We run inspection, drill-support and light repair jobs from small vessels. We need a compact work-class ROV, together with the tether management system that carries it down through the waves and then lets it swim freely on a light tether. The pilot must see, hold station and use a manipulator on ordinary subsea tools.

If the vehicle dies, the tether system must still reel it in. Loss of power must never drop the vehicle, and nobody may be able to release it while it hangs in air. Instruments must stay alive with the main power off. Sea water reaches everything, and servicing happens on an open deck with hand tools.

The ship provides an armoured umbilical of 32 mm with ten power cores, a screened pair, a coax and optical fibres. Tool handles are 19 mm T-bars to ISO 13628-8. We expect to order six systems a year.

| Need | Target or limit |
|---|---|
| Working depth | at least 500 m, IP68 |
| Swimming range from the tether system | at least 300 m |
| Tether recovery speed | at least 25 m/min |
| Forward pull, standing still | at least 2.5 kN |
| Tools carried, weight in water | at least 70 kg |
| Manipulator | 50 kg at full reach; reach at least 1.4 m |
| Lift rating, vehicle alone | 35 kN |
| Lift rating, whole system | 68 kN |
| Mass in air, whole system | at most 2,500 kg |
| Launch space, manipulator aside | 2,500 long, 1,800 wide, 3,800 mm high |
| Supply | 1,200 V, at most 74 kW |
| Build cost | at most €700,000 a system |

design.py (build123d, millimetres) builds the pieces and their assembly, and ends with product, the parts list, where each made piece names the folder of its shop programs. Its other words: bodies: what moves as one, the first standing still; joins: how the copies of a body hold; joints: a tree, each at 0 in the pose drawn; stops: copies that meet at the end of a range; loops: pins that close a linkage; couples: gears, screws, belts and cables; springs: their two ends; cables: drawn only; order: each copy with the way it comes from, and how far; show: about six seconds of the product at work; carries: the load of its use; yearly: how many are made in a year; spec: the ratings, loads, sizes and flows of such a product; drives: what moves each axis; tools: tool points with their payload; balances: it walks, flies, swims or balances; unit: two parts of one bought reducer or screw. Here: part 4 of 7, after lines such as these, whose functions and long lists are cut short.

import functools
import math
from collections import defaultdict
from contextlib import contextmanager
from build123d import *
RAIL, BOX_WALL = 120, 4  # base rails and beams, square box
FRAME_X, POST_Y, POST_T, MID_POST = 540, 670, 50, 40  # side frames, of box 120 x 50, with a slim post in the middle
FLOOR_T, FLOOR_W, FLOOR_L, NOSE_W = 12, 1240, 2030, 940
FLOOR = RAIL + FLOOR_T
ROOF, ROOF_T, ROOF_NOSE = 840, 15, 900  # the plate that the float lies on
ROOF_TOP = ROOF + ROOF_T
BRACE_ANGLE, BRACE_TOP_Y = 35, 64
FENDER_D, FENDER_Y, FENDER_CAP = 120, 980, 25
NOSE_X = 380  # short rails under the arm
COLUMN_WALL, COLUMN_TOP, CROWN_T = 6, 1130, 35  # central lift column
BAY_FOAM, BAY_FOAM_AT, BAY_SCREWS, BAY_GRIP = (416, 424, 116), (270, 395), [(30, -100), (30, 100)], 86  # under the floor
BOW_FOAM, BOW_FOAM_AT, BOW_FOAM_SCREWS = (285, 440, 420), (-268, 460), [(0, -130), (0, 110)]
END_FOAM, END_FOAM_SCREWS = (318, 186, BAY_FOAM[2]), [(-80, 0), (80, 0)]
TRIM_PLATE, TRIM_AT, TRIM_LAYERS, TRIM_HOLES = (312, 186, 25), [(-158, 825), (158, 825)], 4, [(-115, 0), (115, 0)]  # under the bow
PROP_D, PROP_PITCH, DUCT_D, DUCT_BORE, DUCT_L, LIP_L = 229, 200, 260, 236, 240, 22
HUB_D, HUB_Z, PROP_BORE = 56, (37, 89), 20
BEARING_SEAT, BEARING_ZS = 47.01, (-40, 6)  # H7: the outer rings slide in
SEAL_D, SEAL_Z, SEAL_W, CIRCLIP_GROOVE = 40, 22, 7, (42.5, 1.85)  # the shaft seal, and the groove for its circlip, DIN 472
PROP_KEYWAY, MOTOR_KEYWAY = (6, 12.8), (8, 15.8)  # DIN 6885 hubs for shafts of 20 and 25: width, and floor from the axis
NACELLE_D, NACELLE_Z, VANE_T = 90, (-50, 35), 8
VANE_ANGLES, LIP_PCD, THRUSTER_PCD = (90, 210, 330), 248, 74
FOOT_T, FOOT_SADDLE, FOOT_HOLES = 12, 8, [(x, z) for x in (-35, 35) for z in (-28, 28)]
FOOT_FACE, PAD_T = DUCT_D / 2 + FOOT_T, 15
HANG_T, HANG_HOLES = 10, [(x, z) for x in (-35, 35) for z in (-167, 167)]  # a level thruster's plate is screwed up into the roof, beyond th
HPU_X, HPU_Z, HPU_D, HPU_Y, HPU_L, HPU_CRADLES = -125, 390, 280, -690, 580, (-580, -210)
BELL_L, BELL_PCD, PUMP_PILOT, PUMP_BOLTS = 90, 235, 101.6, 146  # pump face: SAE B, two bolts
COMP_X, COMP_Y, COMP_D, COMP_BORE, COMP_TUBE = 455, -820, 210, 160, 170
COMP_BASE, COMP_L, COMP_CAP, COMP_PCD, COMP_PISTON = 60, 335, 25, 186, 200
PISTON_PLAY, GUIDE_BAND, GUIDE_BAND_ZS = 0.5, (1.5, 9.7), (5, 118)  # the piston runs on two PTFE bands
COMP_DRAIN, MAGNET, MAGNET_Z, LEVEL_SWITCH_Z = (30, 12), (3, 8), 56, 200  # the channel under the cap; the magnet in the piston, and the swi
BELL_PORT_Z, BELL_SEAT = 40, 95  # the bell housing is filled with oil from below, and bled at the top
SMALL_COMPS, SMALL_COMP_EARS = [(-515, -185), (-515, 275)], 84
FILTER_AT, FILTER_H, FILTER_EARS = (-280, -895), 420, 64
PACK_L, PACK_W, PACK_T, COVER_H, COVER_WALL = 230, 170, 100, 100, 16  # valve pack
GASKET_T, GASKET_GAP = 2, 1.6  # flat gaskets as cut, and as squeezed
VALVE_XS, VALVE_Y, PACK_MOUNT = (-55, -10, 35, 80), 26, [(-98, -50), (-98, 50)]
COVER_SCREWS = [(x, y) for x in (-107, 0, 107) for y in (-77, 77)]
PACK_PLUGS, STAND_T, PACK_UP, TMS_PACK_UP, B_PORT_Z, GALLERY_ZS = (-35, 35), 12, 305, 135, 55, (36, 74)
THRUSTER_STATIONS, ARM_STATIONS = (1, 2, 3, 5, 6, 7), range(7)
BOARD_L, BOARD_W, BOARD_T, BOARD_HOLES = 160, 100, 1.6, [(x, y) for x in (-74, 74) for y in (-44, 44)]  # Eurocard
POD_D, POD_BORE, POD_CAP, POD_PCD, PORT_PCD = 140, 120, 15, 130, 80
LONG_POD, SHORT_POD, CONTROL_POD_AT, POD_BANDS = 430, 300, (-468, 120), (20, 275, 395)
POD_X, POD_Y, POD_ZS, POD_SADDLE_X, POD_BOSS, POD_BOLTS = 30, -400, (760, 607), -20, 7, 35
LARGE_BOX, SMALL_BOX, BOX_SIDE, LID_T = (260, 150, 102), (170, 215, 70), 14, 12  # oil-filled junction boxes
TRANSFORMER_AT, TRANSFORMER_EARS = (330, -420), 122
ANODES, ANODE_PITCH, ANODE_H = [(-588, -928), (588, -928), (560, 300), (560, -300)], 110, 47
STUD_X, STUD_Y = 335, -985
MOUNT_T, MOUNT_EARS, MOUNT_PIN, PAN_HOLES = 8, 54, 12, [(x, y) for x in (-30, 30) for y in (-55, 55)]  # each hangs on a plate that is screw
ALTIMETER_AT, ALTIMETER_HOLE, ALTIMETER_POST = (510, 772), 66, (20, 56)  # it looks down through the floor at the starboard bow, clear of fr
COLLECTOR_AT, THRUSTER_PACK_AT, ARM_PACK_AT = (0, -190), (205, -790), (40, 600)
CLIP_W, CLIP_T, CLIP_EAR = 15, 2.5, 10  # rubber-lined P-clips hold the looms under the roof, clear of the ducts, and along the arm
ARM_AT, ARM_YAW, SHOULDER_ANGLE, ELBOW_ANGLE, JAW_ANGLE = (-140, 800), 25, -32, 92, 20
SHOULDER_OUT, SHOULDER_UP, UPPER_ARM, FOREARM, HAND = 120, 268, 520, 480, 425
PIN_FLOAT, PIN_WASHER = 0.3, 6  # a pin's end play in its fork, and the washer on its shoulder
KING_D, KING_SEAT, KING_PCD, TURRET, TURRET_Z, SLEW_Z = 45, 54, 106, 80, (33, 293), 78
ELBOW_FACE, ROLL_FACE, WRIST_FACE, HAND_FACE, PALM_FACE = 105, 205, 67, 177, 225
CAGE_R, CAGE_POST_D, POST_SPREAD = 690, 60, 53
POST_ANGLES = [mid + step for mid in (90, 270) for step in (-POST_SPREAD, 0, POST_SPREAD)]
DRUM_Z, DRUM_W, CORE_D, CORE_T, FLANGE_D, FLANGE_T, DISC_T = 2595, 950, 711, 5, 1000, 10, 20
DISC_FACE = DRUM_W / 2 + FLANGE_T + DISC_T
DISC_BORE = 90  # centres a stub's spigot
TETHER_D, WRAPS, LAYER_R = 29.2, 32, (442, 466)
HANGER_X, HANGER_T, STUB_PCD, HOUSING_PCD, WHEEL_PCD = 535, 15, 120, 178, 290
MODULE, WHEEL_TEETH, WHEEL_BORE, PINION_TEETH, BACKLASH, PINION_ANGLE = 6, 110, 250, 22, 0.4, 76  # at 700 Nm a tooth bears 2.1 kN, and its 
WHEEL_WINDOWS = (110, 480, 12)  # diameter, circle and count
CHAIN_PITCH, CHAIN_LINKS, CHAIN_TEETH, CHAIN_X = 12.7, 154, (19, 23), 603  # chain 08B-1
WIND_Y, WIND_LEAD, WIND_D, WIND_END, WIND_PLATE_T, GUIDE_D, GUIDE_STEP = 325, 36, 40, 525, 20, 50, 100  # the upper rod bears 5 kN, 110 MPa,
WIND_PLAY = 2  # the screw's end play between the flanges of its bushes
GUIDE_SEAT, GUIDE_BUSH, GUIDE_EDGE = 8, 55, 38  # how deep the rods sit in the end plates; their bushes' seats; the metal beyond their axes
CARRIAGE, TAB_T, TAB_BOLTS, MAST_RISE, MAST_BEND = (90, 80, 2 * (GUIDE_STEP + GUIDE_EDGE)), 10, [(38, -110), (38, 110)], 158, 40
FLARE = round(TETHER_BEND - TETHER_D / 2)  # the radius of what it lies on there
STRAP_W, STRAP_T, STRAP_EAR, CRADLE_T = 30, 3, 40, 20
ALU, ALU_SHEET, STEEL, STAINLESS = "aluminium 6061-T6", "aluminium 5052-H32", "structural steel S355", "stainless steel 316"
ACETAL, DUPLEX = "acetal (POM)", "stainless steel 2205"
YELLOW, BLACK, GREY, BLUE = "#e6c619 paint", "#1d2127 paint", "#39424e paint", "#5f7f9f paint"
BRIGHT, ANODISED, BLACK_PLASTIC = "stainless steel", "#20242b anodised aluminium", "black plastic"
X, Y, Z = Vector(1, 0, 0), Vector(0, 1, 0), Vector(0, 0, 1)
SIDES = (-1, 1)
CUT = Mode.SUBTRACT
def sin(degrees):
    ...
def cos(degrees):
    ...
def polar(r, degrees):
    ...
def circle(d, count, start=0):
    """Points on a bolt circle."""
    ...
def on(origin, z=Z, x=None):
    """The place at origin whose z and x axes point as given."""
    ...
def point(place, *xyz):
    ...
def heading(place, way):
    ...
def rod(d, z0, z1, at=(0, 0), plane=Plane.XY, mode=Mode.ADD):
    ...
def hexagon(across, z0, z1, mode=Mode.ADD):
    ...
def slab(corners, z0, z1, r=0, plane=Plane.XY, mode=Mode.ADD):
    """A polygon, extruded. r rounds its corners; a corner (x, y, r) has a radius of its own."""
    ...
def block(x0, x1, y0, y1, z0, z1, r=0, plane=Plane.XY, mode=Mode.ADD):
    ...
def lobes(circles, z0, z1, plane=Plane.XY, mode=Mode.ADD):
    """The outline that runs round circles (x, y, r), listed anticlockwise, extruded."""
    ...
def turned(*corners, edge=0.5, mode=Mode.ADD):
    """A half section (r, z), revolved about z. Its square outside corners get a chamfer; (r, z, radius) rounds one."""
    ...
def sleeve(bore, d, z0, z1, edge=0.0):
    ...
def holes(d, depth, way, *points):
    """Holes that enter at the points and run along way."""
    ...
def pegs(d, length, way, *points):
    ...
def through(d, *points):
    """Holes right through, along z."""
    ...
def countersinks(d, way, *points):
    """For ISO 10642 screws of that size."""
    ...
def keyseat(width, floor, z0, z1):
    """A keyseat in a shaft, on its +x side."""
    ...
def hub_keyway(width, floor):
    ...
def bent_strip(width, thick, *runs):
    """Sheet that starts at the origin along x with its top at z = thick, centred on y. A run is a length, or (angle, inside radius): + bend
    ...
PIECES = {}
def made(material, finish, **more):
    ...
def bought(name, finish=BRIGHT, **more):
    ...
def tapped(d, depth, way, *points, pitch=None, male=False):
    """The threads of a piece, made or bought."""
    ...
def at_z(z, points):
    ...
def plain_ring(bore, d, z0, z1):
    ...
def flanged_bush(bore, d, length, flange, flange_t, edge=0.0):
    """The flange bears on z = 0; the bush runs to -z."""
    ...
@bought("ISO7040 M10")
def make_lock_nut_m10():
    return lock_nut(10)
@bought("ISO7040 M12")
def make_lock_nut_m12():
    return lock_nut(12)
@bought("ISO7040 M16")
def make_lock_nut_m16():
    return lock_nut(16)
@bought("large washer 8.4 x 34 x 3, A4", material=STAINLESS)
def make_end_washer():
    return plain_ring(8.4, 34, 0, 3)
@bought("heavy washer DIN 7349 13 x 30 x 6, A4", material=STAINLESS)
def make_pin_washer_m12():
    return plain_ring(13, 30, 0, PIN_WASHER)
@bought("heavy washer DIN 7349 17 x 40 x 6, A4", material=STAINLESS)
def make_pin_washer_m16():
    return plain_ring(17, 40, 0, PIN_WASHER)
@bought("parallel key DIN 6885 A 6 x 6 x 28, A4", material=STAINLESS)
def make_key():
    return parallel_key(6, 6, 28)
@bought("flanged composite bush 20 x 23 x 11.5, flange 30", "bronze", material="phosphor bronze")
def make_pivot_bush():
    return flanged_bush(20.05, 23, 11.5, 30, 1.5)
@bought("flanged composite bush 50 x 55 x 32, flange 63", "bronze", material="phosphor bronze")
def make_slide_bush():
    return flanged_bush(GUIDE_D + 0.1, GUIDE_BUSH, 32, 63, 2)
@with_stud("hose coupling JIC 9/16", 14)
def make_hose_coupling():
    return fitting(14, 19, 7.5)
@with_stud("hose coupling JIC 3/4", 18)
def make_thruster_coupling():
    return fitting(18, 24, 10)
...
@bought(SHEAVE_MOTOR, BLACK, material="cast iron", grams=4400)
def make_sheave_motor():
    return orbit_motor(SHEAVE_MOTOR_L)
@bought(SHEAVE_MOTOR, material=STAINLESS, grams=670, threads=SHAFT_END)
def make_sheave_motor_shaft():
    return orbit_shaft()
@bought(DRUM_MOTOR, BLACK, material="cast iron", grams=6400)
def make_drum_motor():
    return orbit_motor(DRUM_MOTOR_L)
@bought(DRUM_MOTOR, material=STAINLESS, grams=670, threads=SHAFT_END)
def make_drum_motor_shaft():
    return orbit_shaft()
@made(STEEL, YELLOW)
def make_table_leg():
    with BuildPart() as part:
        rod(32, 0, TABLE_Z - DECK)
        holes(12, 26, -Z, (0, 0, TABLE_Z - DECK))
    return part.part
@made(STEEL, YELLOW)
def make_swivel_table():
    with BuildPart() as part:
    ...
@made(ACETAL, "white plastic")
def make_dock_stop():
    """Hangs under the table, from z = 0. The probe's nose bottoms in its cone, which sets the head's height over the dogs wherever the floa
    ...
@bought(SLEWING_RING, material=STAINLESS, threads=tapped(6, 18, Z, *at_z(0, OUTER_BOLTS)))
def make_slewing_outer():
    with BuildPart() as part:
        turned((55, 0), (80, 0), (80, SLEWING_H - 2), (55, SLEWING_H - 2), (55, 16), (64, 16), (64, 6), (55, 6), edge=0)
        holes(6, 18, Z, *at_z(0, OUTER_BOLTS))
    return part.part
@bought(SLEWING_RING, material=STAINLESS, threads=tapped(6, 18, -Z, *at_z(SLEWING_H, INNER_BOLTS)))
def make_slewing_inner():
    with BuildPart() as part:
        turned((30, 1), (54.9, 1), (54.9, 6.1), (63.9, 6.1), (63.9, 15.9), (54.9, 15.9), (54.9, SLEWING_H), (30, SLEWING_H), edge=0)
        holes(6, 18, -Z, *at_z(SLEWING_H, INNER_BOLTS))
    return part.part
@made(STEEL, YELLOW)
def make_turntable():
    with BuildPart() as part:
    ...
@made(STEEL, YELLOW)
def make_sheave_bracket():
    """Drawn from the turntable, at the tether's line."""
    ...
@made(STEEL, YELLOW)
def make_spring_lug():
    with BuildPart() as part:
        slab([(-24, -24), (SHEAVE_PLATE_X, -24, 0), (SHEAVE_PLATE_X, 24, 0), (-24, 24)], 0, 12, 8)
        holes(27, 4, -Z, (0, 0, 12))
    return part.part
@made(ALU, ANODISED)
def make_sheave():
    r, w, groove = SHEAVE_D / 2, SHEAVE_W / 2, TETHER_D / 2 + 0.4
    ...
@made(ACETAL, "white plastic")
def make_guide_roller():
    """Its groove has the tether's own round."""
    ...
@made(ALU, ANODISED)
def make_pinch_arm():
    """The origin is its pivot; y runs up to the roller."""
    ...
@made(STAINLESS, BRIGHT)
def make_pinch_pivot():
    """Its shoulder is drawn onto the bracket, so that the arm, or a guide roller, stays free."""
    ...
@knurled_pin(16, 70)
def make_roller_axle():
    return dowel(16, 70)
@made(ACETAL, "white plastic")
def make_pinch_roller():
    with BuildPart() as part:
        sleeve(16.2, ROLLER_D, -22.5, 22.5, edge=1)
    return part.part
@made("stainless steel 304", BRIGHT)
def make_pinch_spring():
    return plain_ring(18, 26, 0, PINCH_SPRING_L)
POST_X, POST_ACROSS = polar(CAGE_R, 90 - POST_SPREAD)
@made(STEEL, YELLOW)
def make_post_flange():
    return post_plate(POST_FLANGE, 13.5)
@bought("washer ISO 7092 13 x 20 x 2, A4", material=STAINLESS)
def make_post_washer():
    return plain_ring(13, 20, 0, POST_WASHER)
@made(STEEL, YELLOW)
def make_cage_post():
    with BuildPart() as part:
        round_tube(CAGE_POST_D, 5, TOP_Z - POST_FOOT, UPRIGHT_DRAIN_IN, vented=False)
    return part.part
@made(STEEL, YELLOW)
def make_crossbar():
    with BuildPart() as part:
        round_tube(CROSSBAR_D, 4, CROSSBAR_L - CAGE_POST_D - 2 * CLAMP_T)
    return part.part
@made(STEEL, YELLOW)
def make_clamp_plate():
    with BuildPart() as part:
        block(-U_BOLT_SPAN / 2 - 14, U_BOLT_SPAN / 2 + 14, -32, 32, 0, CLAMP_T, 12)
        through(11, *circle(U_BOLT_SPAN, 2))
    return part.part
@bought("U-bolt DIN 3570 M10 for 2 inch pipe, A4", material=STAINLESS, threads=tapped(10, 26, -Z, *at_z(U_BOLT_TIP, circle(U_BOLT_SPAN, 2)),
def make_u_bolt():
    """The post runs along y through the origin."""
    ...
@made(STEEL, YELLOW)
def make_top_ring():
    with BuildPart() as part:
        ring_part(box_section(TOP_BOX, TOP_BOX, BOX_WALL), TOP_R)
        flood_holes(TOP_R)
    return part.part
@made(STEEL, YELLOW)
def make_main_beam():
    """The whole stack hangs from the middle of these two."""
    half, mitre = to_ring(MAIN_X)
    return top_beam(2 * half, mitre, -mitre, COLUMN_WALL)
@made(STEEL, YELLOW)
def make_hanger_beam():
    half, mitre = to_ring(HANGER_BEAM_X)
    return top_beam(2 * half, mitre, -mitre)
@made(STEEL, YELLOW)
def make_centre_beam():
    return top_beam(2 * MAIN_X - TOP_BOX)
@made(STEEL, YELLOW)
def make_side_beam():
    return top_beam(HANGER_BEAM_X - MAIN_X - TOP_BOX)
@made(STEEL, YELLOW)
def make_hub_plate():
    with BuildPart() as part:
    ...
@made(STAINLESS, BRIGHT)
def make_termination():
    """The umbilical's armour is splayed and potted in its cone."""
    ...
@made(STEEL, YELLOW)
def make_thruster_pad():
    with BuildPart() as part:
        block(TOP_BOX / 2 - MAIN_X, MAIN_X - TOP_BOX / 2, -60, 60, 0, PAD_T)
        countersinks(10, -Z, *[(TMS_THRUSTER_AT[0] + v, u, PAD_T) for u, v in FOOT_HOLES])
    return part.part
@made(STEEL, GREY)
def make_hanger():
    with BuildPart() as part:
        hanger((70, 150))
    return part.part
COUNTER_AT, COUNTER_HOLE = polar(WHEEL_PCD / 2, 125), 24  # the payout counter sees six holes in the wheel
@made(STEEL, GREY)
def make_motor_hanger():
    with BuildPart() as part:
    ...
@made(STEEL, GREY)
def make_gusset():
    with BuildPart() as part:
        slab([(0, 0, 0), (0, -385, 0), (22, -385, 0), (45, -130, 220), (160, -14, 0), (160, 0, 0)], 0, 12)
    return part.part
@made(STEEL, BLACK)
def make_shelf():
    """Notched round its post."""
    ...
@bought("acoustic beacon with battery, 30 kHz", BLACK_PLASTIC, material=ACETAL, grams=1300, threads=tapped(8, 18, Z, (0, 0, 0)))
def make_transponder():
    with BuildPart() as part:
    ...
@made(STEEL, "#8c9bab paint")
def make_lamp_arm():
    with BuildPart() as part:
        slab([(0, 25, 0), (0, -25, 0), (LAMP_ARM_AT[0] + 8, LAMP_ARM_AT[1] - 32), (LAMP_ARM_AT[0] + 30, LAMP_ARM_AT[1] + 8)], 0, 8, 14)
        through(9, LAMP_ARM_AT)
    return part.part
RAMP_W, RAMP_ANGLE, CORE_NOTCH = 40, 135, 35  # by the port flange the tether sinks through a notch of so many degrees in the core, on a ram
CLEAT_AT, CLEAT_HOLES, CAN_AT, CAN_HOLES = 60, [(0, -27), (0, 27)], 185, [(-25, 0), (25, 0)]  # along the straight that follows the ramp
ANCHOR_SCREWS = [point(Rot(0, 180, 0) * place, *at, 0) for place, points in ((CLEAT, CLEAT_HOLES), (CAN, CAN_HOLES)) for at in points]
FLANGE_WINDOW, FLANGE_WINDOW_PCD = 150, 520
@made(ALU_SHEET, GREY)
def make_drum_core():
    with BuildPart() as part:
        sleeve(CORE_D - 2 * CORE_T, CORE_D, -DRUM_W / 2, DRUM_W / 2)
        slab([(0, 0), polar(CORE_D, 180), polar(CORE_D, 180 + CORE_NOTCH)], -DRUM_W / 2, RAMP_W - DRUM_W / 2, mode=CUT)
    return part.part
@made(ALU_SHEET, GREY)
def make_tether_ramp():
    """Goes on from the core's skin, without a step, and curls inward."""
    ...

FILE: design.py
@bought("two-part cable cleat for 29 mm, rubber-lined, with four M6 clamp screws, slips above 4 kN", "aluminium", material=ALU, grams=600, threads=tapped(8, 18, Z, *at_z(0, CLEAT_HOLES)))
def make_tether_cleat():
    clamp_screws = [(x, y) for x in (-22, 22) for _, y in CLEAT_HOLES]
    with BuildPart() as part:
        for z in (0, RAMP_W / 2 + 1):
            centred_block((70, 74, RAMP_W / 2 - 1), 4, z)
        pegs(6, RAMP_W, Z, *at_z(0, clamp_screws))
        pegs(10, 6, Z, *at_z(RAMP_W, clamp_screws))
        holes(TETHER_D, 70, X, (-35, 0, RAMP_W / 2))
        holes(8, 18, Z, *at_z(0, CLEAT_HOLES))
    return part.part


@made(ALU, "#39465a paint")
def make_drum_flange():
    with BuildPart() as part:
        rod(FLANGE_D, 0, FLANGE_T)
        through(FLANGE_WINDOW, (0, 0), *circle(FLANGE_WINDOW_PCD, 6))
        through(9, *ANCHOR_SCREWS)
    return part.part


@made(ALU, "#39465a paint")
def make_drum_disc():
    with BuildPart() as part:
        rod(330, 0, DISC_T)
        through(DISC_BORE, (0, 0))
        through(12, *circle(STUB_PCD, 6))
        through(8, *circle(WHEEL_PCD, 6, 30))
        through(9, *ANCHOR_SCREWS)
    return part.part


@bought("aramid ROV tether cable 29.2 mm, 1.2 kV, copper wire 3 x 10 mm2 + 2 x 2.5 mm2, earth screen, 4 fibres, 380 m", "#dcb020 plastic", material="TPU", grams=285000)
def make_tether():
    pitch = DRUM_W / WRAPS
    with BuildPart() as part:
        with BuildSketch(Plane.XZ):
            with BuildLine():
                edge = [(CORE_D / 2, -DRUM_W / 2)]
                for k in range(WRAPS):  # the outer layer has come half way back
                    r, z = LAYER_R[k >= WRAPS / 2], k * pitch - DRUM_W / 2
                    if edge[-1] != (r + 4, z):
                        Line(edge[-1], (r + 4, z))
                    edge.append((r + 4, (k + 1) * pitch - DRUM_W / 2))
                    ThreePointArc((r + 4, z), (r + TETHER_D / 2, z + pitch / 2), edge[-1])
                Polyline(edge[-1], (CORE_D / 2, DRUM_W / 2), edge[0])
            make_face()
        revolve(axis=Axis.Z)
    return part.part


JOURNAL, JOURNAL_END = 60, 588 - DISC_FACE
SHOULDER = HANGER_X - 5.5 - DISC_FACE  # 1.5 of end float on each side takes up what the welded hangers stray
DRIVE_SLOT, HOLLOW_END, ROTOR_SCREWS, ROTOR_SCREW_IN = (8.4, 12), JOURNAL_END + 24, (60, 120), 11  # the hollow stub stands out of its bearing, and carries the slip ring


def stub(bore, length, *end):
    turned((bore / 2, -12), (44.9, -12), (44.9, 0), (75, 0), (75, 15), (40, 15), (40, SHOULDER), (JOURNAL / 2 - 0.05, SHOULDER), (JOURNAL / 2 - 0.05, length), *end, edge=1)
    through(13.5, *circle(STUB_PCD, 6))


@made(STAINLESS, BRIGHT)
def make_hollow_stub():
    with BuildPart() as part:
        stub(40, HOLLOW_END, (20, HOLLOW_END))
        block(-JOURNAL, JOURNAL, -DRIVE_SLOT[0] / 2, DRIVE_SLOT[0] / 2, HOLLOW_END - DRIVE_SLOT[1], HOLLOW_END, mode=CUT)  # for the slip ring's lugs
        for angle in ROTOR_SCREWS:
            holes(6, 13, Vector(polar(-1, angle)), (*polar(JOURNAL / 2, angle), HOLLOW_END - ROTOR_SCREW_IN))
    return part.part


SPROCKET_Z = CHAIN_X - DISC_FACE


@made(STAINLESS, BRIGHT)
def make_drive_stub():
    with BuildPart() as part:
        stub(0, JOURNAL_END, (20, JOURNAL_END), (20, SPROCKET_Z - 3.6), (9.99, SPROCKET_Z - 3.6), (9.99, SPROCKET_Z + 32), (0, SPROCKET_Z + 32))
        keyseat(6, 6.5, SPROCKET_Z + 1, SPROCKET_Z + 29)
    return part.part


HOUSING_BOSS, TORQUE_PIN_AT = 40, (58, 0)


@made(ALU, ANODISED)
def make_bearing_housing():
    with BuildPart() as part:
        turned((35, -HANGER_T), (77.3, -HANGER_T), (77.3, 0), (102, 0), (102, 15), (66, 15), (66, HOUSING_BOSS), (35, HOUSING_BOSS), edge=1)
        through(13.5, *circle(HOUSING_PCD, 4, 45))
        holes(6, 18, -Z, (*TORQUE_PIN_AT, HOUSING_BOSS))
    return part.part


@made(ACETAL, "white plastic")
def make_drum_bush():
    return flanged_bush(JOURNAL + 0.3, 70.08, 52, 84, 4, edge=0.5)


SLIP_RING, SLIP_L = "oil-filled slip ring 1.2 kV, three rings of 50 A, two of 10 A and earth, with fibre-optic joint, torque arm and a sealed rotor tail, 316L", 80
SLIP_GLAND, SLIP_OIL, SLIP_TAIL = (0, 68, 52), (0, -68, 52), -58


@bought(SLIP_RING, "#2b3038 paint", material=STAINLESS, grams=3400)
def make_slip_ring_stator():
    """It rides on its rotor; only its torque arm is held, in rubber."""
    with BuildPart() as part:
        turned((20.2, 0), (49, 0), (49, SLIP_L - 8), (41, SLIP_L), (0, SLIP_L), (0, 66), (36, 66), (36, 10), (20.2, 10), edge=0)
        pegs(28, 26, -Y, SLIP_GLAND)
        pegs(16, 26, Y, SLIP_OIL)
        lobes([(40, 0, 16), (*TORQUE_PIN_AT, 13)], 0, 10)
        through(16, TORQUE_PIN_AT)
    return part.part


@bought(SLIP_RING, material=STAINLESS, grams=1900)
def make_slip_ring_rotor():
    with BuildPart() as part:
        turned((0, SLIP_TAIL), (14, SLIP_TAIL), (14, -40), (19.98, -40), (19.98, 10.1), (35.9, 10.1), (35.9, 65.9), (0, 65.9), edge=0)
        for s in SIDES:
            block(s * 19, s * 28, -4.1, 4.1, -11, -4)
    return part.part


@bought("rubber bush 8 x 16 x 10, 50 Shore A", "black rubber", material="rubber CR")
def make_torque_bush():
    return plain_ring(8, 16, 0, 10)


@bought("shoulder screw ISO 7379 8 x 40, M6, A4", material=STAINLESS, threads=tapped(6, 11, -Z, (0, 0, 0), male=True))
def make_torque_pin():
    with BuildPart() as part:
        turned((0, -11), (3, -11), (3, 0), (4, 0), (4, 40), (6.5, 40), (6.5, 45.5), (0, 45.5), edge=0)
        hexagon(4, 42, 46, CUT)
    return part.part


CAN_H, CAN_GLAND = 180, (-66, 0, RAMP_W / 2)


@bought("oil-filled turning junction can 84 x 180 with six terminals, fibre splices, two sealing glands and its own compensator, 1.2 kV", ANODISED, material=ALU, grams=2100,
        threads=tapped(8, 18, Z, *at_z(0, CAN_HOLES)))
def make_turning_can():
    with BuildPart() as part:
        turned((0, 0), (42, 0), (42, CAN_H - 20), (16, CAN_H - 20), (14, CAN_H), (0, CAN_H), edge=0)
        pegs(38, 34, X, CAN_GLAND)
        holes(8, 18, Z, *at_z(0, CAN_HOLES))
    return part.part


def spur_gear(teeth, width):
    """Involute teeth, 20 degrees, one centred on +x."""
    pitch = MODULE * teeth / 2
    base, root, tip = pitch * cos(20), pitch - 1.25 * MODULE, pitch + MODULE

    def involute(r):
        return math.degrees(math.sqrt(max(r * r / base ** 2 - 1, 0)) - math.acos(min(base / r, 1)))

    def half(r):
        return math.degrees((math.pi * MODULE / 2 - BACKLASH) / 2 / pitch) + involute(pitch) - involute(r)

    blend = 1.4 * MODULE / math.sqrt(teeth)  # what the hob leaves at the root
    start = max(base, root + 1.5 * blend)
    radii = [start + (tip - start) * f for f in (0, 0.15, 0.4, 0.7, 1)]
    foot = half(start) + math.degrees(blend / root)
    with BuildLine(mode=Mode.PRIVATE) as tooth:
        for s in SIDES:
            flank = [polar(r, s * half(r)) for r in radii]
            ThreePointArc(*flank[:3])
            ThreePointArc(*flank[2:])
            knees = [polar(root + up * blend, s * (half(start) + math.degrees(out * blend / root))) for up, out in ((1.1, 0.1), (0.45, 0.38))]
            Polyline(flank[0], *knees, polar(root, s * foot))
        Line(polar(tip, -half(tip)), polar(tip, half(tip)))
        Line(polar(root, foot), polar(root, 360 / teeth - foot))
    extrude(Face(Wire([edge.rotate(Axis.Z, k * 360 / teeth) for k in range(teeth) for edge in tooth.edges()])), width, dir=Z)


@made(STAINLESS, BRIGHT)
def make_drum_wheel():
    with BuildPart() as part:
        spur_gear(WHEEL_TEETH, 20)
        through(WHEEL_BORE, (0, 0))
        through(WHEEL_WINDOWS[0], *circle(*WHEEL_WINDOWS[1:]))
        through(COUNTER_HOLE, *circle(WHEEL_PCD, 6))
        countersinks(8, -Z, *at_z(20, circle(WHEEL_PCD, 6, 30)))
    return part.part


@made("phosphor bronze", "bronze")
def make_pinion():
    with BuildPart() as part:
        spur_gear(PINION_TEETH, 32)
        through(25, (0, 0))
        hub_keyway(*MOTOR_KEYWAY)
    return part.part


# ================================================================ level wind: a chain from the drum turns a self-reversing screw
CHAIN_RADII = [CHAIN_PITCH / 2 / sin(180 / n) for n in CHAIN_TEETH]


def chain_centres():
    c = CHAIN_PITCH * CHAIN_LINKS / 2
    for _ in range(6):
        a = math.asin((CHAIN_RADII[0] - CHAIN_RADII[1]) / c)
        c = (CHAIN_LINKS - CHAIN_TEETH[0] * (0.5 + a / math.pi) - CHAIN_TEETH[1] * (0.5 - a / math.pi)) * CHAIN_PITCH / 2 / math.cos(a)
    return c


CHAIN_C = chain_centres()
WIND_Z = DRUM_Z - math.sqrt(CHAIN_C ** 2 - WIND_Y ** 2)


def chain_pins():
    """The pins step by one pitch, clockwise from the top of the first sprocket."""
    (r1, r2), (n1, n2) = CHAIN_RADII, CHAIN_TEETH
    a = math.degrees(math.asin((r1 - r2) / CHAIN_C))
    run, wrap = CHAIN_C * cos(a) / CHAIN_PITCH, n2 * (0.5 - a / 180)
    pins = []
    for s in range(CHAIN_LINKS):
        if s < run:
            pins.append(Vector(polar(r1, 90 - a)) + Vector(polar(s * CHAIN_PITCH, -a)))
        elif s < run + wrap:
            pins.append(Vector(CHAIN_C, 0) + Vector(polar(r2, 90 - a - (s - run) * 360 / n2)))
        elif s < 2 * run + wrap:
            pins.append(Vector(CHAIN_C, 0) + Vector(polar(r2, a - 90)) - Vector(polar((s - run - wrap) * CHAIN_PITCH, a)))
        else:
            pins.append(Vector(polar(r1, a - 90 - (s - 2 * run - wrap) * 360 / n1)))
    return pins


@bought(f"stainless roller chain 08B-1, simplex, {CHAIN_LINKS} pitches", material="stainless steel 304", grams=1370)
def make_chain():
    (r1, r2) = CHAIN_RADII
    with BuildPart() as part:
        for z in (-7.25, 3.9):
            lobes([(0, 0, r1 + 5.9), (CHAIN_C, 0, r2 + 5.9)], z, z + 3.35)
            lobes([(0, 0, r1 - 5.9), (CHAIN_C, 0, r2 - 5.9)], z, z + 3.35, mode=CUT)
        pegs(8.4, 7.8, Z, *[p - Z * 3.9 for p in chain_pins()])
    return part.part


def sprocket(teeth):
    r = CHAIN_PITCH / 2 / sin(180 / teeth)
    with BuildPart() as part:
        rod(2 * r + 7, -3.6, 3.6)
        with BuildSketch(mode=Mode.PRIVATE) as gaps, PolarLocations(r, teeth):
            Circle(4.35)
            Polygon((0, -4.3), (6, -7), (6, 7), (0, 4.3), align=None)
        extrude(gaps.sketch, 5, both=True, mode=CUT)
        rod(48, 3.6, 32)
        through(20, (0, 0))
        hub_keyway(*PROP_KEYWAY)
        holes(6, 14, -Y, (0, 24, 18))
    return part.part


GRUB = tapped(6, 14, -Y, (0, 24, 18))


@bought(f"stainless sprocket 08B-1, {CHAIN_TEETH[0]} teeth, bore 20, keyway 6", material="stainless steel 304", threads=GRUB)
def make_drum_sprocket():
    return sprocket(CHAIN_TEETH[0])


@bought(f"stainless sprocket 08B-1, {CHAIN_TEETH[1]} teeth, bore 20, keyway 6", material="stainless steel 304", threads=GRUB)
def make_wind_sprocket():
    return sprocket(CHAIN_TEETH[1])


@bought("ISO4026 M6x12")
def make_set_screw():
    with BuildPart() as part:
        rod(6, -12, 0)
        hexagon(3, -3, 0, CUT)
    return part.part


WIND_SCREW = f"self-reversing diamond lead screw {WIND_D} x {WIND_LEAD} with follower nut, 316, 920 stroke"
NUT_HOLES = circle(76, 2, 90)


@bought(WIND_SCREW, material=STAINLESS, grams=10300)
def make_wind_screw():
    inner = WIND_END - 1.5 - WIND_PLAY / 2
    with BuildPart() as part:
        turned((0, -WIND_END - 16), (9.99, -WIND_END - 16), (9.99, -inner), (WIND_D / 2, -inner), (WIND_D / 2, inner), (9.99, inner), (9.99, CHAIN_X + 32), (0, CHAIN_X + 32))
        keyseat(6, 6.5, CHAIN_X + 1, CHAIN_X + 29)
    return part.part


@bought(WIND_SCREW, "bronze", material="phosphor bronze", grams=760)
def make_wind_nut():
    with BuildPart() as part:
        sleeve(WIND_D + 0.2, 55.9, -60, 0)
        lobes([(0, -38, 8), (20, 0, 12), (0, 38, 8), (-20, 0, 12)], 0, 8)
        through(WIND_D + 0.2, (0, 0))
        through(6.6, *NUT_HOLES)
    return part.part


@made(STAINLESS, BRIGHT)
def make_guide_rod():
    with BuildPart() as part:
        rod(GUIDE_D, -WIND_END - GUIDE_SEAT, WIND_END + GUIDE_SEAT)
        for s in SIDES:
            holes(12, 32, Z * -s, (0, 0, s * (WIND_END + GUIDE_SEAT)))
    return part.part


@made(ALU, ANODISED)
def make_wind_plate():
    with BuildPart() as part:
        block(-GUIDE_EDGE, 54, -GUIDE_STEP - GUIDE_EDGE, GUIDE_STEP + GUIDE_EDGE, 0, WIND_PLATE_T, 12)
        holes(GUIDE_D + 0.1, GUIDE_SEAT, -Z, *[(0, s * GUIDE_STEP, WIND_PLATE_T) for s in SIDES])
        through(23, (0, 0))
        through(13.5, (0, -GUIDE_STEP), (0, GUIDE_STEP))
        through(10, *TAB_BOLTS)
    return part.part


@made(STEEL, YELLOW)
def make_wind_tab():
    post, half = POST_ACROSS - WIND_Y - CAGE_POST_D / 2, GUIDE_STEP + GUIDE_EDGE
    with BuildPart() as part:
        slab([(22, -half), (post, -half, 0), (post, half, 0), (22, half)], 0, TAB_T, 10)
        with BuildSketch(), Locations(*TAB_BOLTS):  # the level wind slides in these to tighten the chain
            SlotCenterToCenter(16, 11, rotation=90)
        extrude(amount=TAB_T, mode=CUT)
    return part.part


MAST_HOLES, MAST_FOOT = [(u, v) for u in (-26, 26) for v in (-52, 52)], 72


@made(ALU, ANODISED)
def make_carriage():
    """z runs along the screw, y up."""
    l, w, h = (size / 2 for size in CARRIAGE)
    with BuildPart() as part:
        block(-w, w, -h, h, -l, l, 6)
        through(56, (0, 0))
        through(GUIDE_BUSH, (0, -GUIDE_STEP), (0, GUIDE_STEP))
        holes(6, 18, -Z, *at_z(l, NUT_HOLES))
        holes(10, 26, -X, *[(w, v, u) for u, v in MAST_HOLES])
    return part.part


MAST_W, MAST_T, MAST_RUNS, TRUMPET_UP = 100, 20, (MAST_RISE + MAST_FOOT, (MAST_BEND, 50), 165), 110
TRUMPET_BORE, TRUMPET_WAIST, TRUMPET_SEAT = 36, (108, 170), 42  # the waist's diameter and length; the flat
TRUMPET_ANGLE = 60
TRUMPET_L, TRUMPET_MOUTH = 2 * round(FLARE * sin(TRUMPET_ANGLE)), TRUMPET_BORE + 2 * math.ceil(FLARE * (1 - cos(TRUMPET_ANGLE))) + 6
TRUMPET_SCREWS = [(u, v) for u in (-22, 22) for v in (-36, 36)]


def mast_top():
    """The trumpet's place on the mast's outer face."""
    r = MAST_RUNS[1][1] + MAST_T
    knee = Vector(MAST_RUNS[0] + r * sin(MAST_BEND), 0, r - r * cos(MAST_BEND))
    return on(knee + Vector(cos(MAST_BEND), 0, sin(MAST_BEND)) * TRUMPET_UP, (sin(MAST_BEND), 0, -cos(MAST_BEND)), Y)


@made(ALU_SHEET, YELLOW)
def make_mast():
    with BuildPart() as part:
        bent_strip(MAST_W, MAST_T, *MAST_RUNS)
        through(11, *[(MAST_FOOT + v, u) for u, v in MAST_HOLES])
        top = mast_top()
        holes(9, MAST_T, heading(top, -Z), *[point(top, x, y, 0) for x, y in TRUMPET_SCREWS])
    return part.part


def trumpet_blank():
    with BuildPart(mode=Mode.PRIVATE) as part:
        end, (waist, shoulder) = TRUMPET_L / 2, (size / 2 for size in TRUMPET_WAIST)
        half = [(waist, shoulder), (TRUMPET_MOUTH / 2, end - 5), (TRUMPET_MOUTH / 2, end), (0, end)]
        turned(*[(r, -z) for r, z in half[::-1]], *half, edge=1)
        Torus(TRUMPET_BORE / 2 + FLARE, FLARE, mode=Mode.INTERSECT)
    return part.part


@made("PA6", "#e6c619 plastic")
def make_trumpet():
    """Flared at both ends, it leads the tether from any place on the drum round to the guide rollers. Its flat lies on the mast, toward -y, a side that the tether never bends to."""
    with BuildPart() as part:
        add(trumpet_blank())
        block(-TRUMPET_MOUTH, TRUMPET_MOUTH, -TRUMPET_MOUTH, -TRUMPET_SEAT, -TRUMPET_L, TRUMPET_L, mode=CUT)
        holes(8, 26, Y, *[(u, -TRUMPET_SEAT, v) for u, v in TRUMPET_SCREWS])
    return part.part


# ================================================================ assembly: every copy's place, body, joins and step, in the order of work
AT, BODIES, JOINS, JOINTS, LOOPS, DRIVES, SPRINGS, STOPS = defaultdict(list), defaultdict(list), [], [], [], [], [], []
STEPS, CARRIER, LOOMS = [[]], ["vehicle"], {}


def copy_of(piece, place, body=None):
    AT[piece].append(place)
    name = f"{piece}-{len(AT[piece])}"
    BODIES[body or CARRIER[-1]].append(name)
    return name


def step(names, way, travel, then=()):
    """way is a vector, or a word for what is formed in place; then lists the further moves outward."""
    if isinstance(way, str):
        STEPS[-1].append({"put": names, "in_place": way})
    elif then:
        STEPS[-1].append({"put": names, "path": [way.normalized() * travel, *then]})
    else:
        STEPS[-1].append({"put": names, "from": way.normalized(), "travel": travel})


def join(kind, name, *others):
    JOINS.extend([name, other, kind] for other in others)


def put(piece, place, way=Z, travel=60, body=None, then=(), **joins):
    """One copy, which comes in along way (in its own frame); joins such as weld=[copies]."""
    name = copy_of(piece, place, body)
    step([name], way if isinstance(way, str) else heading(place, way), travel, then)
    for kind, others in joins.items():
        join(kind, name, *([others] if isinstance(others, str) else others))
    return name


def put_all(piece, frame, out, points, travel=40, singly=False):
    """Copies that stand on the points of frame, with their z along out."""
    names = [copy_of(piece, frame * on(p, out)) for p in points]
    for batch in [[name] for name in names] if singly else [names]:
        step(batch, heading(frame, out), travel)
    return names


def put_unit(way, travel, *parts, then=()):
    """The parts of one bought unit, each (piece, place, body); way is in the first one's frame."""
    names = [copy_of(*part) for part in parts]
    step(names, heading(parts[0][1], way), travel, then)
    return names

def screws(d, length, frame, out, points, flush=False, singly=False, sunk=0):
    """sunk: how much further than its length a screw travels, to get clear of what stands round it."""
    piece = f"{'Flush screw' if flush else 'Screw'} M{d}x{length}"
    PIECES[piece] = {"bought": f"{'ISO10642' if flush else 'ISO4762'} M{d}x{length}", "finish": BRIGHT, "material": STAINLESS}
    return put_all(piece, frame, out, points, length + 2 + sunk, singly)


def loom(name, place, bore):
    """Where hoses and leads are held together; they run along the place's z."""
    LOOMS[name] = CARRIER[-1], place, bore, []


def clip(name, place, bore, sunk=0):
    PIECES[f"Clip {bore}"] = {"bought": f"rubber-lined P-clip {bore} x {CLIP_W} DIN 3016, 316", "finish": BRIGHT, "material": STAINLESS}
    put(f"Clip {bore}", place, Z, 30 + sunk)
    screws(6, 12, place, Z, [(clip_ear(bore), 0, 2)], sunk=sunk)
    loom(name, place * on((0, 0, bore / 2 + CLIP_T + 0.5), Y, X), bore)


def tie(piece, name, place, tube, d, bore):
    """place stands in the tube of diameter d, with its x away from the loom."""
    put(piece, place, "tied", tie=tube)
    loom(name, place * Pos(-(d + bore) / 2, 0, 0), bore)


@contextmanager
def aside(name, way, travel, then=()):
    """What is built on the bench and then goes in as one."""
    STEPS.append([])
    yield
    steps = STEPS.pop()
    STEPS[-1].append({"group": name, "steps": steps})
    step([f"@{name}"], way, travel, then)


@contextmanager
def carried_by(body):
    CARRIER.append(body)
    yield
    CARRIER.pop()


def joint(name, kind, on_body, place, axis=Z, span=None, moves=None, **more):
    JOINTS.append({"name": name, "type": kind, "on": on_body, "moves": moves or name, "at": place.position, "axis": heading(place, axis), **({"range": list(span)} if span else {}), **more})


def drive(name, by, rated, peak, speed, **more):
    DRIVES.append({"joint": name, "by": by, "rated": rated, "peak": peak, "speed": speed, **more})


def toward(frame, a, b):
    """In a link's frame: the place at a whose x points to b."""
    return frame * Pos(*a) * Rot(0, 0, math.degrees(math.atan2(b[1] - a[1], b[0] - a[0])))


def seen_from(frame, place):
    p = (frame.inverse() * place).position
    return p.X, p.Y


def pin(piece, frame, at, grip, thread, nut_from=None):
    """nut_from: where there is no room behind the pin, washer and nut are slid in from that side first, and the pin is screwed into them."""
    shoulder = frame * on((*at, -grip / 2 - PIN_FLOAT), -Z, X)
    ends = (f"Pin washer M{thread}", shoulder), (f"Lock nut M{thread}", shoulder * Pos(0, 0, PIN_WASHER))
    if nut_from:
        for end in ends:
            put(*end, nut_from, 140)
    put(piece, frame * Pos(*at, grip / 2), Z, grip + PIN_WASHER + thread + 8)
    if not nut_from:
        for end, travel in zip(ends, (thread + 8 + PIN_WASHER, thread + 8)):
            put(*end, Z, travel)


WORLD = Location()


def weld_frame():
    rails = [put("Base rail", on((s * FRAME_X, -BASE_END, RAIL / 2), Y, -X), Y, 130) for s in SIDES]
    beams = [put("Base beam", on((-BEAM_L / 2, s * POST_Y, RAIL / 2), X, Y), Y, 130, weld=rails) for s in SIDES]
    keel = put("Keel", on((0, -KEEL_L / 2, RAIL / 2), Y, -X), Y, 130, weld=beams)
    noses = [put("Nose rail", on((s * NOSE_X, BASE_END, RAIL / 2), -Y, X), Y, 130, weld=beams[1]) for s in SIDES]
    fenders = []
    for piece, s, length, ends in zip(("Stern fender", "Bow fender"), SIDES, FENDER_LS, (rails, noses)):
        fenders.append(put(piece, on((-length / 2, s * FENDER_Y, RAIL / 2), X, Y), X * s, 130, weld=ends))
        for end in SIDES:
            put("Fender cap", on((end * length / 2, s * FENDER_Y, RAIL / 2), X * end), weld=fenders[-1])
    floor = put("Floor", Pos(0, 0, RAIL), weld=[*rails, *beams, keel, *noses, *fenders])
    uprights = []
    for s in SIDES:
        uprights += [put("Post", on((s * FRAME_X, y, FLOOR), Z, Y * s), weld=floor) for y in (-POST_Y, POST_Y)]
        uprights.append(put("Middle post", on((s * (FRAME_X + (RAIL - MID_POST) / 2), 0, FLOOR), Z, Y * s), weld=floor))
        for way in SIDES:
            top = Vector(s * FRAME_X, way * BRACE_TOP_Y, ROOF)
            along = Vector(0, -way * sin(BRACE_ANGLE), cos(BRACE_ANGLE))
            uprights.append(put("Brace", on(top - along * BRACE_L, along, Vector(0, -way * cos(BRACE_ANGLE), -sin(BRACE_ANGLE))), Y * (s * way), 130, weld=floor))
    column = put("Column", Pos(0, 0, FLOOR), weld=floor)
    for y in HPU_CRADLES:
        put("Motor cradle", on((HPU_X, y + CRADLE_T / 2, FLOOR), -Y, X), Y, weld=floor)
    put("Valve stand", on((*THRUSTER_PACK_AT, FLOOR), -Y, X), Y, weld=floor)
    put("Valve stand", on((*ARM_PACK_AT, FLOOR), Y, -X), Y, weld=floor)
    post = put("Anchor post", ARM_BASE * Pos(SLEW_ANCHOR[0], SLEW_ANCHOR[1] - ANCHOR_EYE - ANCHOR_POST / 2, 0), weld=floor)
    put("Slew anchor", ARM_BASE * on((SLEW_ANCHOR[0], SLEW_ANCHOR[1] - ANCHOR_EYE, SLEW_Z), X, -Z), Y, weld=post)
    for s in SIDES:
        put("Stern stud", Pos(s * STUD_X, STUD_Y, FLOOR), weld=floor)
    for at in ears(ALTIMETER_AT, MOUNT_EARS, 0):
        put("Altimeter post", Pos(*at, FLOOR), weld=floor)
    roof = put("Roof", Pos(0, 0, ROOF), Z, 300, weld=uprights + [column])
    for piece, x in (("Pod hanger", POD_X + SHORT_POD / 2 + POD_CAP + POD_BOSS + POD_PLATE_T), ("Pod saddle", POD_SADDLE_X)):
        put(piece, on((x, POD_Y, ROOF), -X, Y), Y, weld=roof)
    for s in SIDES:
        put("Spine", on((s * RAIL / 2, 0, ROOF_TOP), X * s, Y * s), Z, weld=[roof, column])
    put("Crown", Pos(0, 0, COLUMN_TOP), weld=column)


def thruster(name, place, way, travel, mount=PAD_T, rpm=2000):
    """mount: the thickness of what its foot is screwed to."""
    with aside(name + " unit", way, travel):
        nacelle = put("Nacelle", place)
        vanes = [put("Vane", place * Rot(0, 0, a) * on((0, VANE_T / 2, 0), -Y, X), X, 20, weld=nacelle) for a in VANE_ANGLES]
        duct = put("Duct", place, Z, 200, weld=vanes)
        put("Duct foot", place * on((0, DUCT_D / 2, 0), Y, X), weld=duct)
        with aside(name + " spindle", heading(place, -Z), 170):
            shaft = put("Propeller shaft", place, body=name)
            for z, side, travel in zip(BEARING_ZS[::-1], (1, -1), (110, 20)):
                if side < 0:
                    put("Bearing spacer", place, -Z, 60)
                inner, _ = put_unit(Z * side, travel, ("Bearing inner", place * Pos(0, 0, z), name), ("Bearing outer", place * Pos(0, 0, z), None))
                join("press", inner, shaft)
        put("Shaft seal", place * Pos(0, 0, SEAL_Z), Z, 95, press=nacelle)
        put("Seal circlip", place * Pos(0, 0, SEAL_Z + SEAL_W), Z, 90, snap=nacelle)
        motor = put_unit(-Z, 40, ("Thruster motor", place, None), ("Thruster motor shaft", place, name))
        screws(6, 25, place, -Z, at_z(NACELLE_Z[0] - 12, circle(THRUSTER_PCD, 4, 45)))
        put("Key", place * Pos(6.5, 0, 60), X, 10, body=name, press=shaft)
        put("Propeller", place, Z, 120, body=name)
        put("Lock nut M16", place * Pos(0, 0, HUB_Z[1]), Z, 30, body=name)
        for end in (place * Pos(0, 0, DUCT_L / 2), place * Pos(0, 0, -DUCT_L / 2) * Rot(0, 180, 0)):
            put("Duct lip", end)
            screws(4, 20, end, Z, at_z(10, circle(LIP_PCD, 3, 30)))
    screws(10, mount + 15, place, Y, [(x, FOOT_FACE + mount, z) for x, z in FOOT_HOLES], flush=True)
    joint(name, "hinge", CARRIER[-1], place)
    drive(name, motor, 40, 45, 6 * rpm)


def straps(piece, d, frame, held, then=()):
    """frame stands in the middle of what is held, with x across it and z up."""
    place = frame * Pos(-strap_span(d) - STRAP_EAR / 2, 0, -STRAP_DROP)
    put(piece, place, Z, d / 2 + STRAP_DROP + 5, then=then, clamp=held)
    screws(8, 20, frame, Z, [(s * strap_span(d), 0, STRAP_T - STRAP_DROP) for s in SIDES], singly=True)


def bell_port(side, out=32):
    return HPU * on((0, side * (BELL_SEAT + out), BELL_PORT_Z), Y * side)


def power_unit():
    with aside("power unit", -Y, 900):
        motor = put_unit(Z, 60, ("Motor stator", HPU, None), ("Motor rotor", HPU, "pump"))
        put("Coupling", HPU, body="pump", press=motor[1])
        put("Bell housing", HPU, Z, 100)
        screws(12, 40, HPU, Z, at_z(18, circle(BELL_PCD, 4, 45)))
        put_unit(Z, 60, ("Pump", HPU, None), ("Pump shaft", HPU, "pump"))
        screws(12, 35, HPU, Z, at_z(BELL_L + 16, PUMP_HOLES))
        put("Gauge", HPU * Pos(*PUMP_GAUGE), Z, 20)
        couplings = put("Pipe coupling", HPU * on(PUMP_OUTLET, Y), Z, 20), put("Return coupling", HPU * on(PUMP_INLET, -Y), Z, 20)
        for s, piece in zip(SIDES, ("Hose coupling", "Port plug")):
            put(piece, bell_port(s, 0), Z, 20)
    for y, then in zip(HPU_CRADLES, ((), (Z * 130, X * 400))):
        straps("Motor strap", HPU_D, Pos(HPU_X, y, HPU_Z), motor[0], then)
    joint("pump", "hinge", "vehicle", HPU)
    drive("pump", motor, 184, 400, 17400)
    return couplings


def oil_end(foot):
    """A compensator's own frame, from the place where it stands."""
    return foot * Pos(0, 0, COMP_BASE + COMP_L + COMP_CAP) * Rot(180, 0, 0)


def compensator_port(foot, name):
    """Its x points down, as the elbows do."""
    way = COMP_PORTS[name][0]
    return oil_end(foot) * on(way * (COMP_D / 2 - 3) + Z * COMP_BASE / 2, way, Z)


def compensator(name, foot):
    place, top = oil_end(foot), COMP_BASE + COMP_L
    with aside(name, Z, 110, [-Y * 350]):
        base = put("Compensator base", place)
        put("Compensator seal", place * Pos(0, 0, COMP_BASE + 8.7), "opened", press=base)
        put("Compensator barrel", place * Pos(0, 0, COMP_BASE), Z, 30)
        with carried_by(name), aside(name + " piston", -Z, 200):
            piston = put("Compensator piston", place * Pos(0, 0, COMP_PISTON))
            put("Compensator seal", place * Pos(0, 0, COMP_PISTON + 22.7), "opened", press=piston)
            put("Magnet band", place * Pos(0, 0, COMP_PISTON + MAGNET_Z), "wound", glue=piston)
            for z in GUIDE_BAND_ZS:
                put("Guide band", place * Pos(0, 0, COMP_PISTON + z), "wound")
        spring = put("Compensator spring", place * on((0, 0, top), -Z), -Z, 170)
        cap = put("Compensator cap", place * Pos(0, 0, top))
        put("Oil relief valve", place * on((0, 0, 0), -Z), Z, 15)
        for port, (_, _, piece) in COMP_PORTS.items():
            put(piece, compensator_port(foot, port), Z, 20)
    rods = put_all("Tie rod", foot, Z, at_z(TIE_L - FLOOR_T + 0.5, circle(COMP_PCD, 4, 45)), TIE_L)
    put_all("Lock nut M10", foot, Z, at_z(top + COMP_CAP, circle(COMP_PCD, 4, 45)), 20)
    put("Level switch", place * Rot(0, 0, 45) * Pos(COMP_PCD / 2, 0, LEVEL_SWITCH_Z), X, 20, then=[-Y * 200], clamp=rods[-1])
    empty, full = COMP_BASE + 18 - COMP_PISTON, top - 8 - COMP_PISTON - COMP_SKIRT
    joint(name, "slide", "vehicle", place * Pos(0, 0, COMP_PISTON), span=(empty, full), holds_by="load")
    STOPS.extend([{"joint": name, "at": empty, "between": [piston, base]}, {"joint": name, "at": full, "between": [piston, cap]}])
    SPRINGS.append({"copy": spring, "from": ["vehicle", point(place, 0, 0, top)], "to": [name, point(place, 0, 0, COMP_PISTON + PISTON_T)]})


def valve_port(place, k, side, out=32):
    """The mouth of station k's coupling on its "A" or "B" port."""
    x, y = VALVES[k]
    s = 1 if y > 0 else -1
    return place * (on((x, y, -out), -Z) if side == "A" else on((x, s * (PACK_W / 2 + out), B_PORT_Z), Y * s))


def gallery(place, k, out=32):
    """k = 0: the return, 1: the feed."""
    end = THRUSTER_RETURN_END if place is THRUSTER_PACK and k == 0 else 1
    return place * on((end * (PACK_L / 2 + out), 0, GALLERY_ZS[k]), X * end)


def pack_plug(place, k, out=44):
    return place * on((PACK_L / 2 + out, PACK_PLUGS[k], PACK_T + GASKET_GAP + PLUG_Z), X)


def valve_pack(name, place, valves, used, gauge=None, bus="Connector"):
    """valves: the piece at each station. used: the ports that have hoses, such as (3, "A"); the others are plugged."""
    cover = place * Pos(0, 0, PACK_T + GASKET_GAP)
    body, outlet, trunks = ("Manifold", "Hose coupling", ["Main coupling"] * 2)
    if place is THRUSTER_PACK:
        body, outlet, trunks = "Thruster manifold", "Thruster coupling", ["Return coupling", "Pipe coupling"]
    with aside(name, heading(place, X), 150):
        block_copy = put(body, place)
        for plug in put_all("Expander plug", place, -Y, DRILLINGS, 15):
            join("press", plug, block_copy)
        for piece, at in zip(valves, VALVES):
            put(piece, place * Pos(*at, PACK_T), Z, 85)
        put("Cover gasket", place * Pos(0, 0, PACK_T), Z, 70)
        with aside(name + " cover", heading(place, Z), 70):
            shell = put("Valve cover", cover)
            put("Water probe", cover * COVER_PROBE, Z, 10, then=[heading(cover, -Z) * 90], glue=shell)
            put("Valve board", cover * on((0, 0, BOSS_Z), -Z, X), Z, BOSS_Z + 10)
            screws(3, 8, cover, -Z, at_z(BOSS_Z - BOARD_T, BOARD_HOLES))
            for k, piece in enumerate(("Hose gland", bus)):
                put(piece, pack_plug(place, k, 0), Z, 15)
            for s in SIDES:
                put("Port plug", cover * on((s * PACK_L / 2, 0, PLUG_Z), X * s), Z, 15)
        screws(6, 65, cover, Z, at_z(COVER_GRIP, COVER_SCREWS), sunk=COVER_H - COVER_GRIP)
        couplings = [put(piece, gallery(place, k, 0), Z, 20) for k, piece in enumerate(trunks)]
        for port in [(k, side) for k in range(len(VALVES)) for side in "AB"]:
            if port != gauge:
                put(outlet if port in used else "Port plug", valve_port(place, *port, 0), Z, 15)
    screws(10, 30, place, -Z, at_z(-STAND_T, PACK_MOUNT))
    if gauge:
        put("Gauge", valve_port(place, *gauge, 0), Z, 15)
    return couplings


def pod_ends(place, length):
    return place * Rot(0, 180, 0), place * Pos(0, 0, length)


def pod(name, place, length, payload, module, way, travel, then=(), bands=()):
    first, second = pod_ends(place, length)
    with aside(name, way, travel, then):
        tube = put("Pod tube" if length == SHORT_POD else "Control pod tube", place)
        for z in bands:
            put("Pod band", place * Pos(0, 0, z), Z, length, clamp=tube)
        for end, piece, inside in ((second, "Pod head", payload), (first, "Sensor pod base" if payload == "Gyro" else "Pod base", None)):
            with aside(f"{name} {'head' if inside else 'tail'}", heading(end, Z), 250 if inside else 70):
                cap = put(piece, end)
                for z in SEAL_ZS:
                    put("Pod seal", end * Pos(0, 0, z), "opened", press=cap)
                if not inside:
                    put("Water probe", end * POD_PROBE, glue=cap)
                if piece == "Sensor pod base":
                    put("Depth transducer", end * on((0, 0, -25), -Z), Z, 15)
                if inside:
                    for k, at in enumerate(POD_PORTS):
                        put("Optical connector" if module == "Modem" and k == FIBRE_PORT else "Connector", end * Pos(*at, POD_CAP), Z, 15)
                    put("Relief valve", end * Pos(0, 0, POD_CAP), Z, 15)
                    tray = end * on((0, TRAY_FACE + TRAY_Y, -25), -Z, -Y)
                    put("Pod tray", tray)
                    screws(6, 16, end, -Z, at_z(-25 - TRAY_T, TRAY_BOLTS))
                    seat = tray * on((TRAY_FACE, 0, BOARD_UP), -X, Z)
                    if inside == "Gyro":
                        put(inside, seat)
                        screws(3, 8, seat, Z, at_z(4, BOARD_HOLES))
                    else:
                        put_all("Board spacer", seat, Z, at_z(0, BOARD_HOLES), 10)
                        put(inside, seat * Pos(0, 0, 6))
                        screws(3, 12, seat, Z, at_z(6 + BOARD_T, BOARD_HOLES))
                        back = tray * on((TRAY_FACE + TRAY_T, 0, BOARD_UP), X, Z)
                        put(module, back)
                        screws(3, 8, back, Z, at_z(5, MODULE_HOLES))
            screws(5, 25, end, Z, at_z(POD_CAP, CAP_SCREWS))


def box_port(place, size, kind, k):
    """kind 0: a penetrator, 1: a connector."""
    at, out = box_ports(size)[kind][k]
    return place * on(Vector(at) + out * (40, 44)[kind], out)


def closed_box(name, place, size, way, travel, base, oil, fibres=False, signals=False):
    """oil: the small ports through which it shares its oil. fibres: the tether's are spliced here, and leave by the high port. signals: it holds no high voltage."""
    word, top = "Large" if size == LARGE_BOX else "Small", size[2]
    with aside(name, way, travel):
        shell = put(f"{word} box", place)
        if signals:
            put("Water probe", place * BOX_PROBE, Z, 10, then=[heading(place, Z) * top], glue=shell)
        for large, ports in zip((True, False), box_ports(size)):
            for k, (at, out) in enumerate(ports):
                small = "Hose gland" if k in oil else "Optical connector" if fibres and k == HIGH_PORT else "Connector"
                put("Penetrator" if large else small, place * on(at, out), Z, 16)
        if fibres:
            put("Splice cassette", place * Pos(0, 0, BOX_SIDE), Z, top)
            screws(5, 12, place, Z, at_z(BOX_SIDE + 4, CASSETTE_HOLES), sunk=top)
        put("Earth tag", place * terminal_seat(size) * Pos(*EARTH_AT), Z, top)
        screws(5, 8, place * terminal_seat(size), Z, [(*EARTH_AT, 1)], sunk=top)
        put("Signal block" if signals else "Terminal block", place * terminal_seat(size), Z, top)
        screws(5, 25, place * terminal_seat(size), Z, at_z(TERMINAL_FOOT, TERMINAL_HOLES))
        put(f"{word} gasket", place * Pos(0, 0, top))
        put(f"{word} lid", place * Pos(0, 0, top + GASKET_GAP))
        screws(6, 30, place, Z, at_z(top + GASKET_GAP + LID_T, lid_screws(size)))
        put_all("Port plug", place, Z, at_z(top + GASKET_GAP + LID_T, lid_plugs(size)), 15)
    screws(8, 25, place, -Y, [Vector(p) - Y * base for p in box_feet(size)])


SHORT_PODS = [on((POD_X + SHORT_POD / 2, POD_Y, z), -X, Y) for z in POD_ZS]
TRANSFORMER = Pos(*TRANSFORMER_AT, FLOOR) * Rot(0, 0, 45)
CONTROL_POD = Pos(*CONTROL_POD_AT, FLOOR + POD_CAP + POD_BOSS)
ARM_PACK = on((*ARM_PACK_AT, FLOOR + PACK_UP), -Y, Z)
# Azimuth, shoulder and elbow take 3.4 L/min, wrist pitch 1.9, forearm roll 0.8, wrist roll 1.5 and the jaws 0.3; the last station is spare.
ARM_VALVES = ["Medium valve"] * 3 + ["Small valve", "Fine valve", "Small valve", "Fine valve", "Medium valve"]


def fit_out():
    put("Bow foam", Pos(*BOW_FOAM_AT, FLOOR), Y, 500)
    screws(8, 30, WORLD, -Z, at_z(RAIL, BOW_FOAM_FEET))
    put("Transformer", TRANSFORMER, Z, 250, then=[-Y * 800])
    screws(10, 20, WORLD, Z, at_z(FLOOR + 9, ears(TRANSFORMER_AT, TRANSFORMER_EARS, 135)), singly=True)
    pump_outlet, pump_inlet = power_unit()
    for place, name, payload in zip(SHORT_PODS, ("sensor pod", "lamp pod"), (("Gyro", None), ("Control board", "Dimmer"))):
        pod(name, place, SHORT_POD, *payload, -Y, 135, [X * 800])
        screws(8, 30, pod_ends(place, SHORT_POD)[0], Z, at_z(POD_CAP + POD_BOSS + POD_PLATE_T, ears((0, 0), POD_BOLTS)))
    pod("control pod", CONTROL_POD, LONG_POD, "Control board", "Modem", X, 200, bands=POD_BANDS)
    screws(8, 30, WORLD, -Z, at_z(RAIL, ears(CONTROL_POD_AT, POD_BOLTS)))
    closed_box("termination box", VEHICLE_BOX, LARGE_BOX, Z, 150, FLOOR_T, (0, 3), fibres=True)
    for at in SMALL_COMPS:
        with aside(f"small compensator {SMALL_COMPS.index(at) + 1}", -X, 200):
            can = put("Small compensator", Pos(*at, FLOOR) * Rot(0, 0, 90))
            put("Pod band", Pos(*at, FLOOR + 40) * Rot(0, 0, math.copysign(90, at[1])), Z, 260, clamp=can)
        screws(8, 20, WORLD, Z, at_z(FLOOR + 9, ears(at, SMALL_COMP_EARS, 0)), singly=True)
    place = Pos(*FILTER_AT, FLOOR)
    delivery = put("Delivery pipe", DELIVERY_FROM, Z, 130)
    with aside("filter unit", -X, 25, [Z * 110, -Y * 200]):
        put("Filter", place)
        join("crimp", delivery, pump_outlet, put("Pipe coupling", place * on(FILTER_INLET, X), Z, 20))
    screws(8, 20, WORLD, Z, at_z(FLOOR + 9, ears(FILTER_AT, FILTER_EARS)), singly=True)
    put("Main coupling", place * Pos(*FILTER_PORTS[0]), Z, 20)
    outlet = put("Pipe coupling", place * Pos(*FILTER_PORTS[1]), Z, 20)
    return_pipe = put("Return pipe", toward(Pos(RETURN_FROM), (0, 0), tuple(RETURN_TO)), -Z, 22, then=[X * 20 + Y * 62, X * 70, Z * 400])
    returned, inlet = valve_pack("thruster valves", THRUSTER_PACK, ["Valve"] * len(VALVES), [(k, side) for k in THRUSTER_STATIONS for side in "AB"], (0, "A"))
    put("Pressure pipe", toward(place * Pos(*FILTER_PORTS[1]) * Pos(0, 0, PIPE_SEAT), (0, 0), PIPE_TO), Z, 30, crimp=[outlet, inlet])  # the fittings' ferrules bite
    join("crimp", return_pipe, returned, pump_inlet)
    for name, foot in zip(("port compensator", "starboard compensator"), COMPENSATORS):
        compensator(name, foot)
    for at in ANODES:
        anode(Pos(*at, FLOOR), -Y if at[1] < -POST_Y else Z)


def anode(place, way=Z):
    put("Anode", place, way)
    screws(8, 55, place, Z, at_z(ANODE_H, ears((0, 0), ANODE_PITCH / 2)))


def trim():
    for piece, places, screws_at in (("Bay foam", BAYS, BAY_SCREWS), ("End foam", END_FOAMS, END_FOAM_SCREWS)):
        for place in places:
            put(piece, place, -Z, 130)
            put_all("End washer", place, -Z, at_z(-BAY_GRIP, screws_at))
            screws(8, 100, place, -Z, at_z(-BAY_GRIP - 3, screws_at), sunk=BAY_FOAM[2] - BAY_GRIP)
    for at in TRIM_AT:
        for layer in range(1, TRIM_LAYERS + 1):
            place = Pos(*at, RAIL - layer * TRIM_PLATE[2])
            put("Trim weight", place, -Z, 130)
        screws(10, 110, place, -Z, at_z(0, TRIM_HOLES))


THRUSTER_NAMES = ["port aft thruster", "starboard aft thruster", "port fore thruster", "starboard fore thruster", "port upright thruster", "starboard upright thruster"]


def hang_thrusters():
    for name, place in zip(THRUSTER_NAMES, LEVEL_THRUSTERS):
        with aside(name + " on its plate", -Y * place.position.Y, 82, [X * place.position.X]):
            put("Thruster plate", place * on((0, FOOT_FACE, 0), Y, X))
            thruster(name, place, -Z, 60, HANG_T)
        screws(10, 25, place, -Y, [(x, FOOT_FACE, z) for x, z in HANG_HOLES], singly=True)
    for name, place, angle in zip(THRUSTER_NAMES[4:], UPRIGHT_THRUSTERS, THRUSTER_ANGLES):
        with aside(name + " on its angle", X * place.position.X, 400):
            put("Thruster angle", angle)
            thruster(name, place, heading(angle, -X), 60)
        screws(10, 30, angle, Y, [(x, PAD_T, z) for x, z in ANGLE_HOLES])


TURRET_FRAME = ARM_BASE * Rot(0, 0, ARM_YAW)
SHOULDER_FRAME = TURRET_FRAME * Pos(SHOULDER_OUT, 0, SHOULDER_UP) * Rot(90, 0, 0)
UPPER_FRAME = SHOULDER_FRAME * Rot(0, 0, SHOULDER_ANGLE)
ELBOW_FRAME = UPPER_FRAME * Pos(UPPER_ARM, 0, 0) * Rot(0, 0, ELBOW_ANGLE)
WRIST_FRAME = ELBOW_FRAME * Pos(FOREARM, 0, 0)
ROLL_FRAME = ELBOW_FRAME * on((ELBOW_FACE, 0, 0), X, Z)
WRIST_MOTOR_FRAME = WRIST_FRAME * on((WRIST_FACE, 0, 0), X, -Z)
RAM_FRAMES = {}
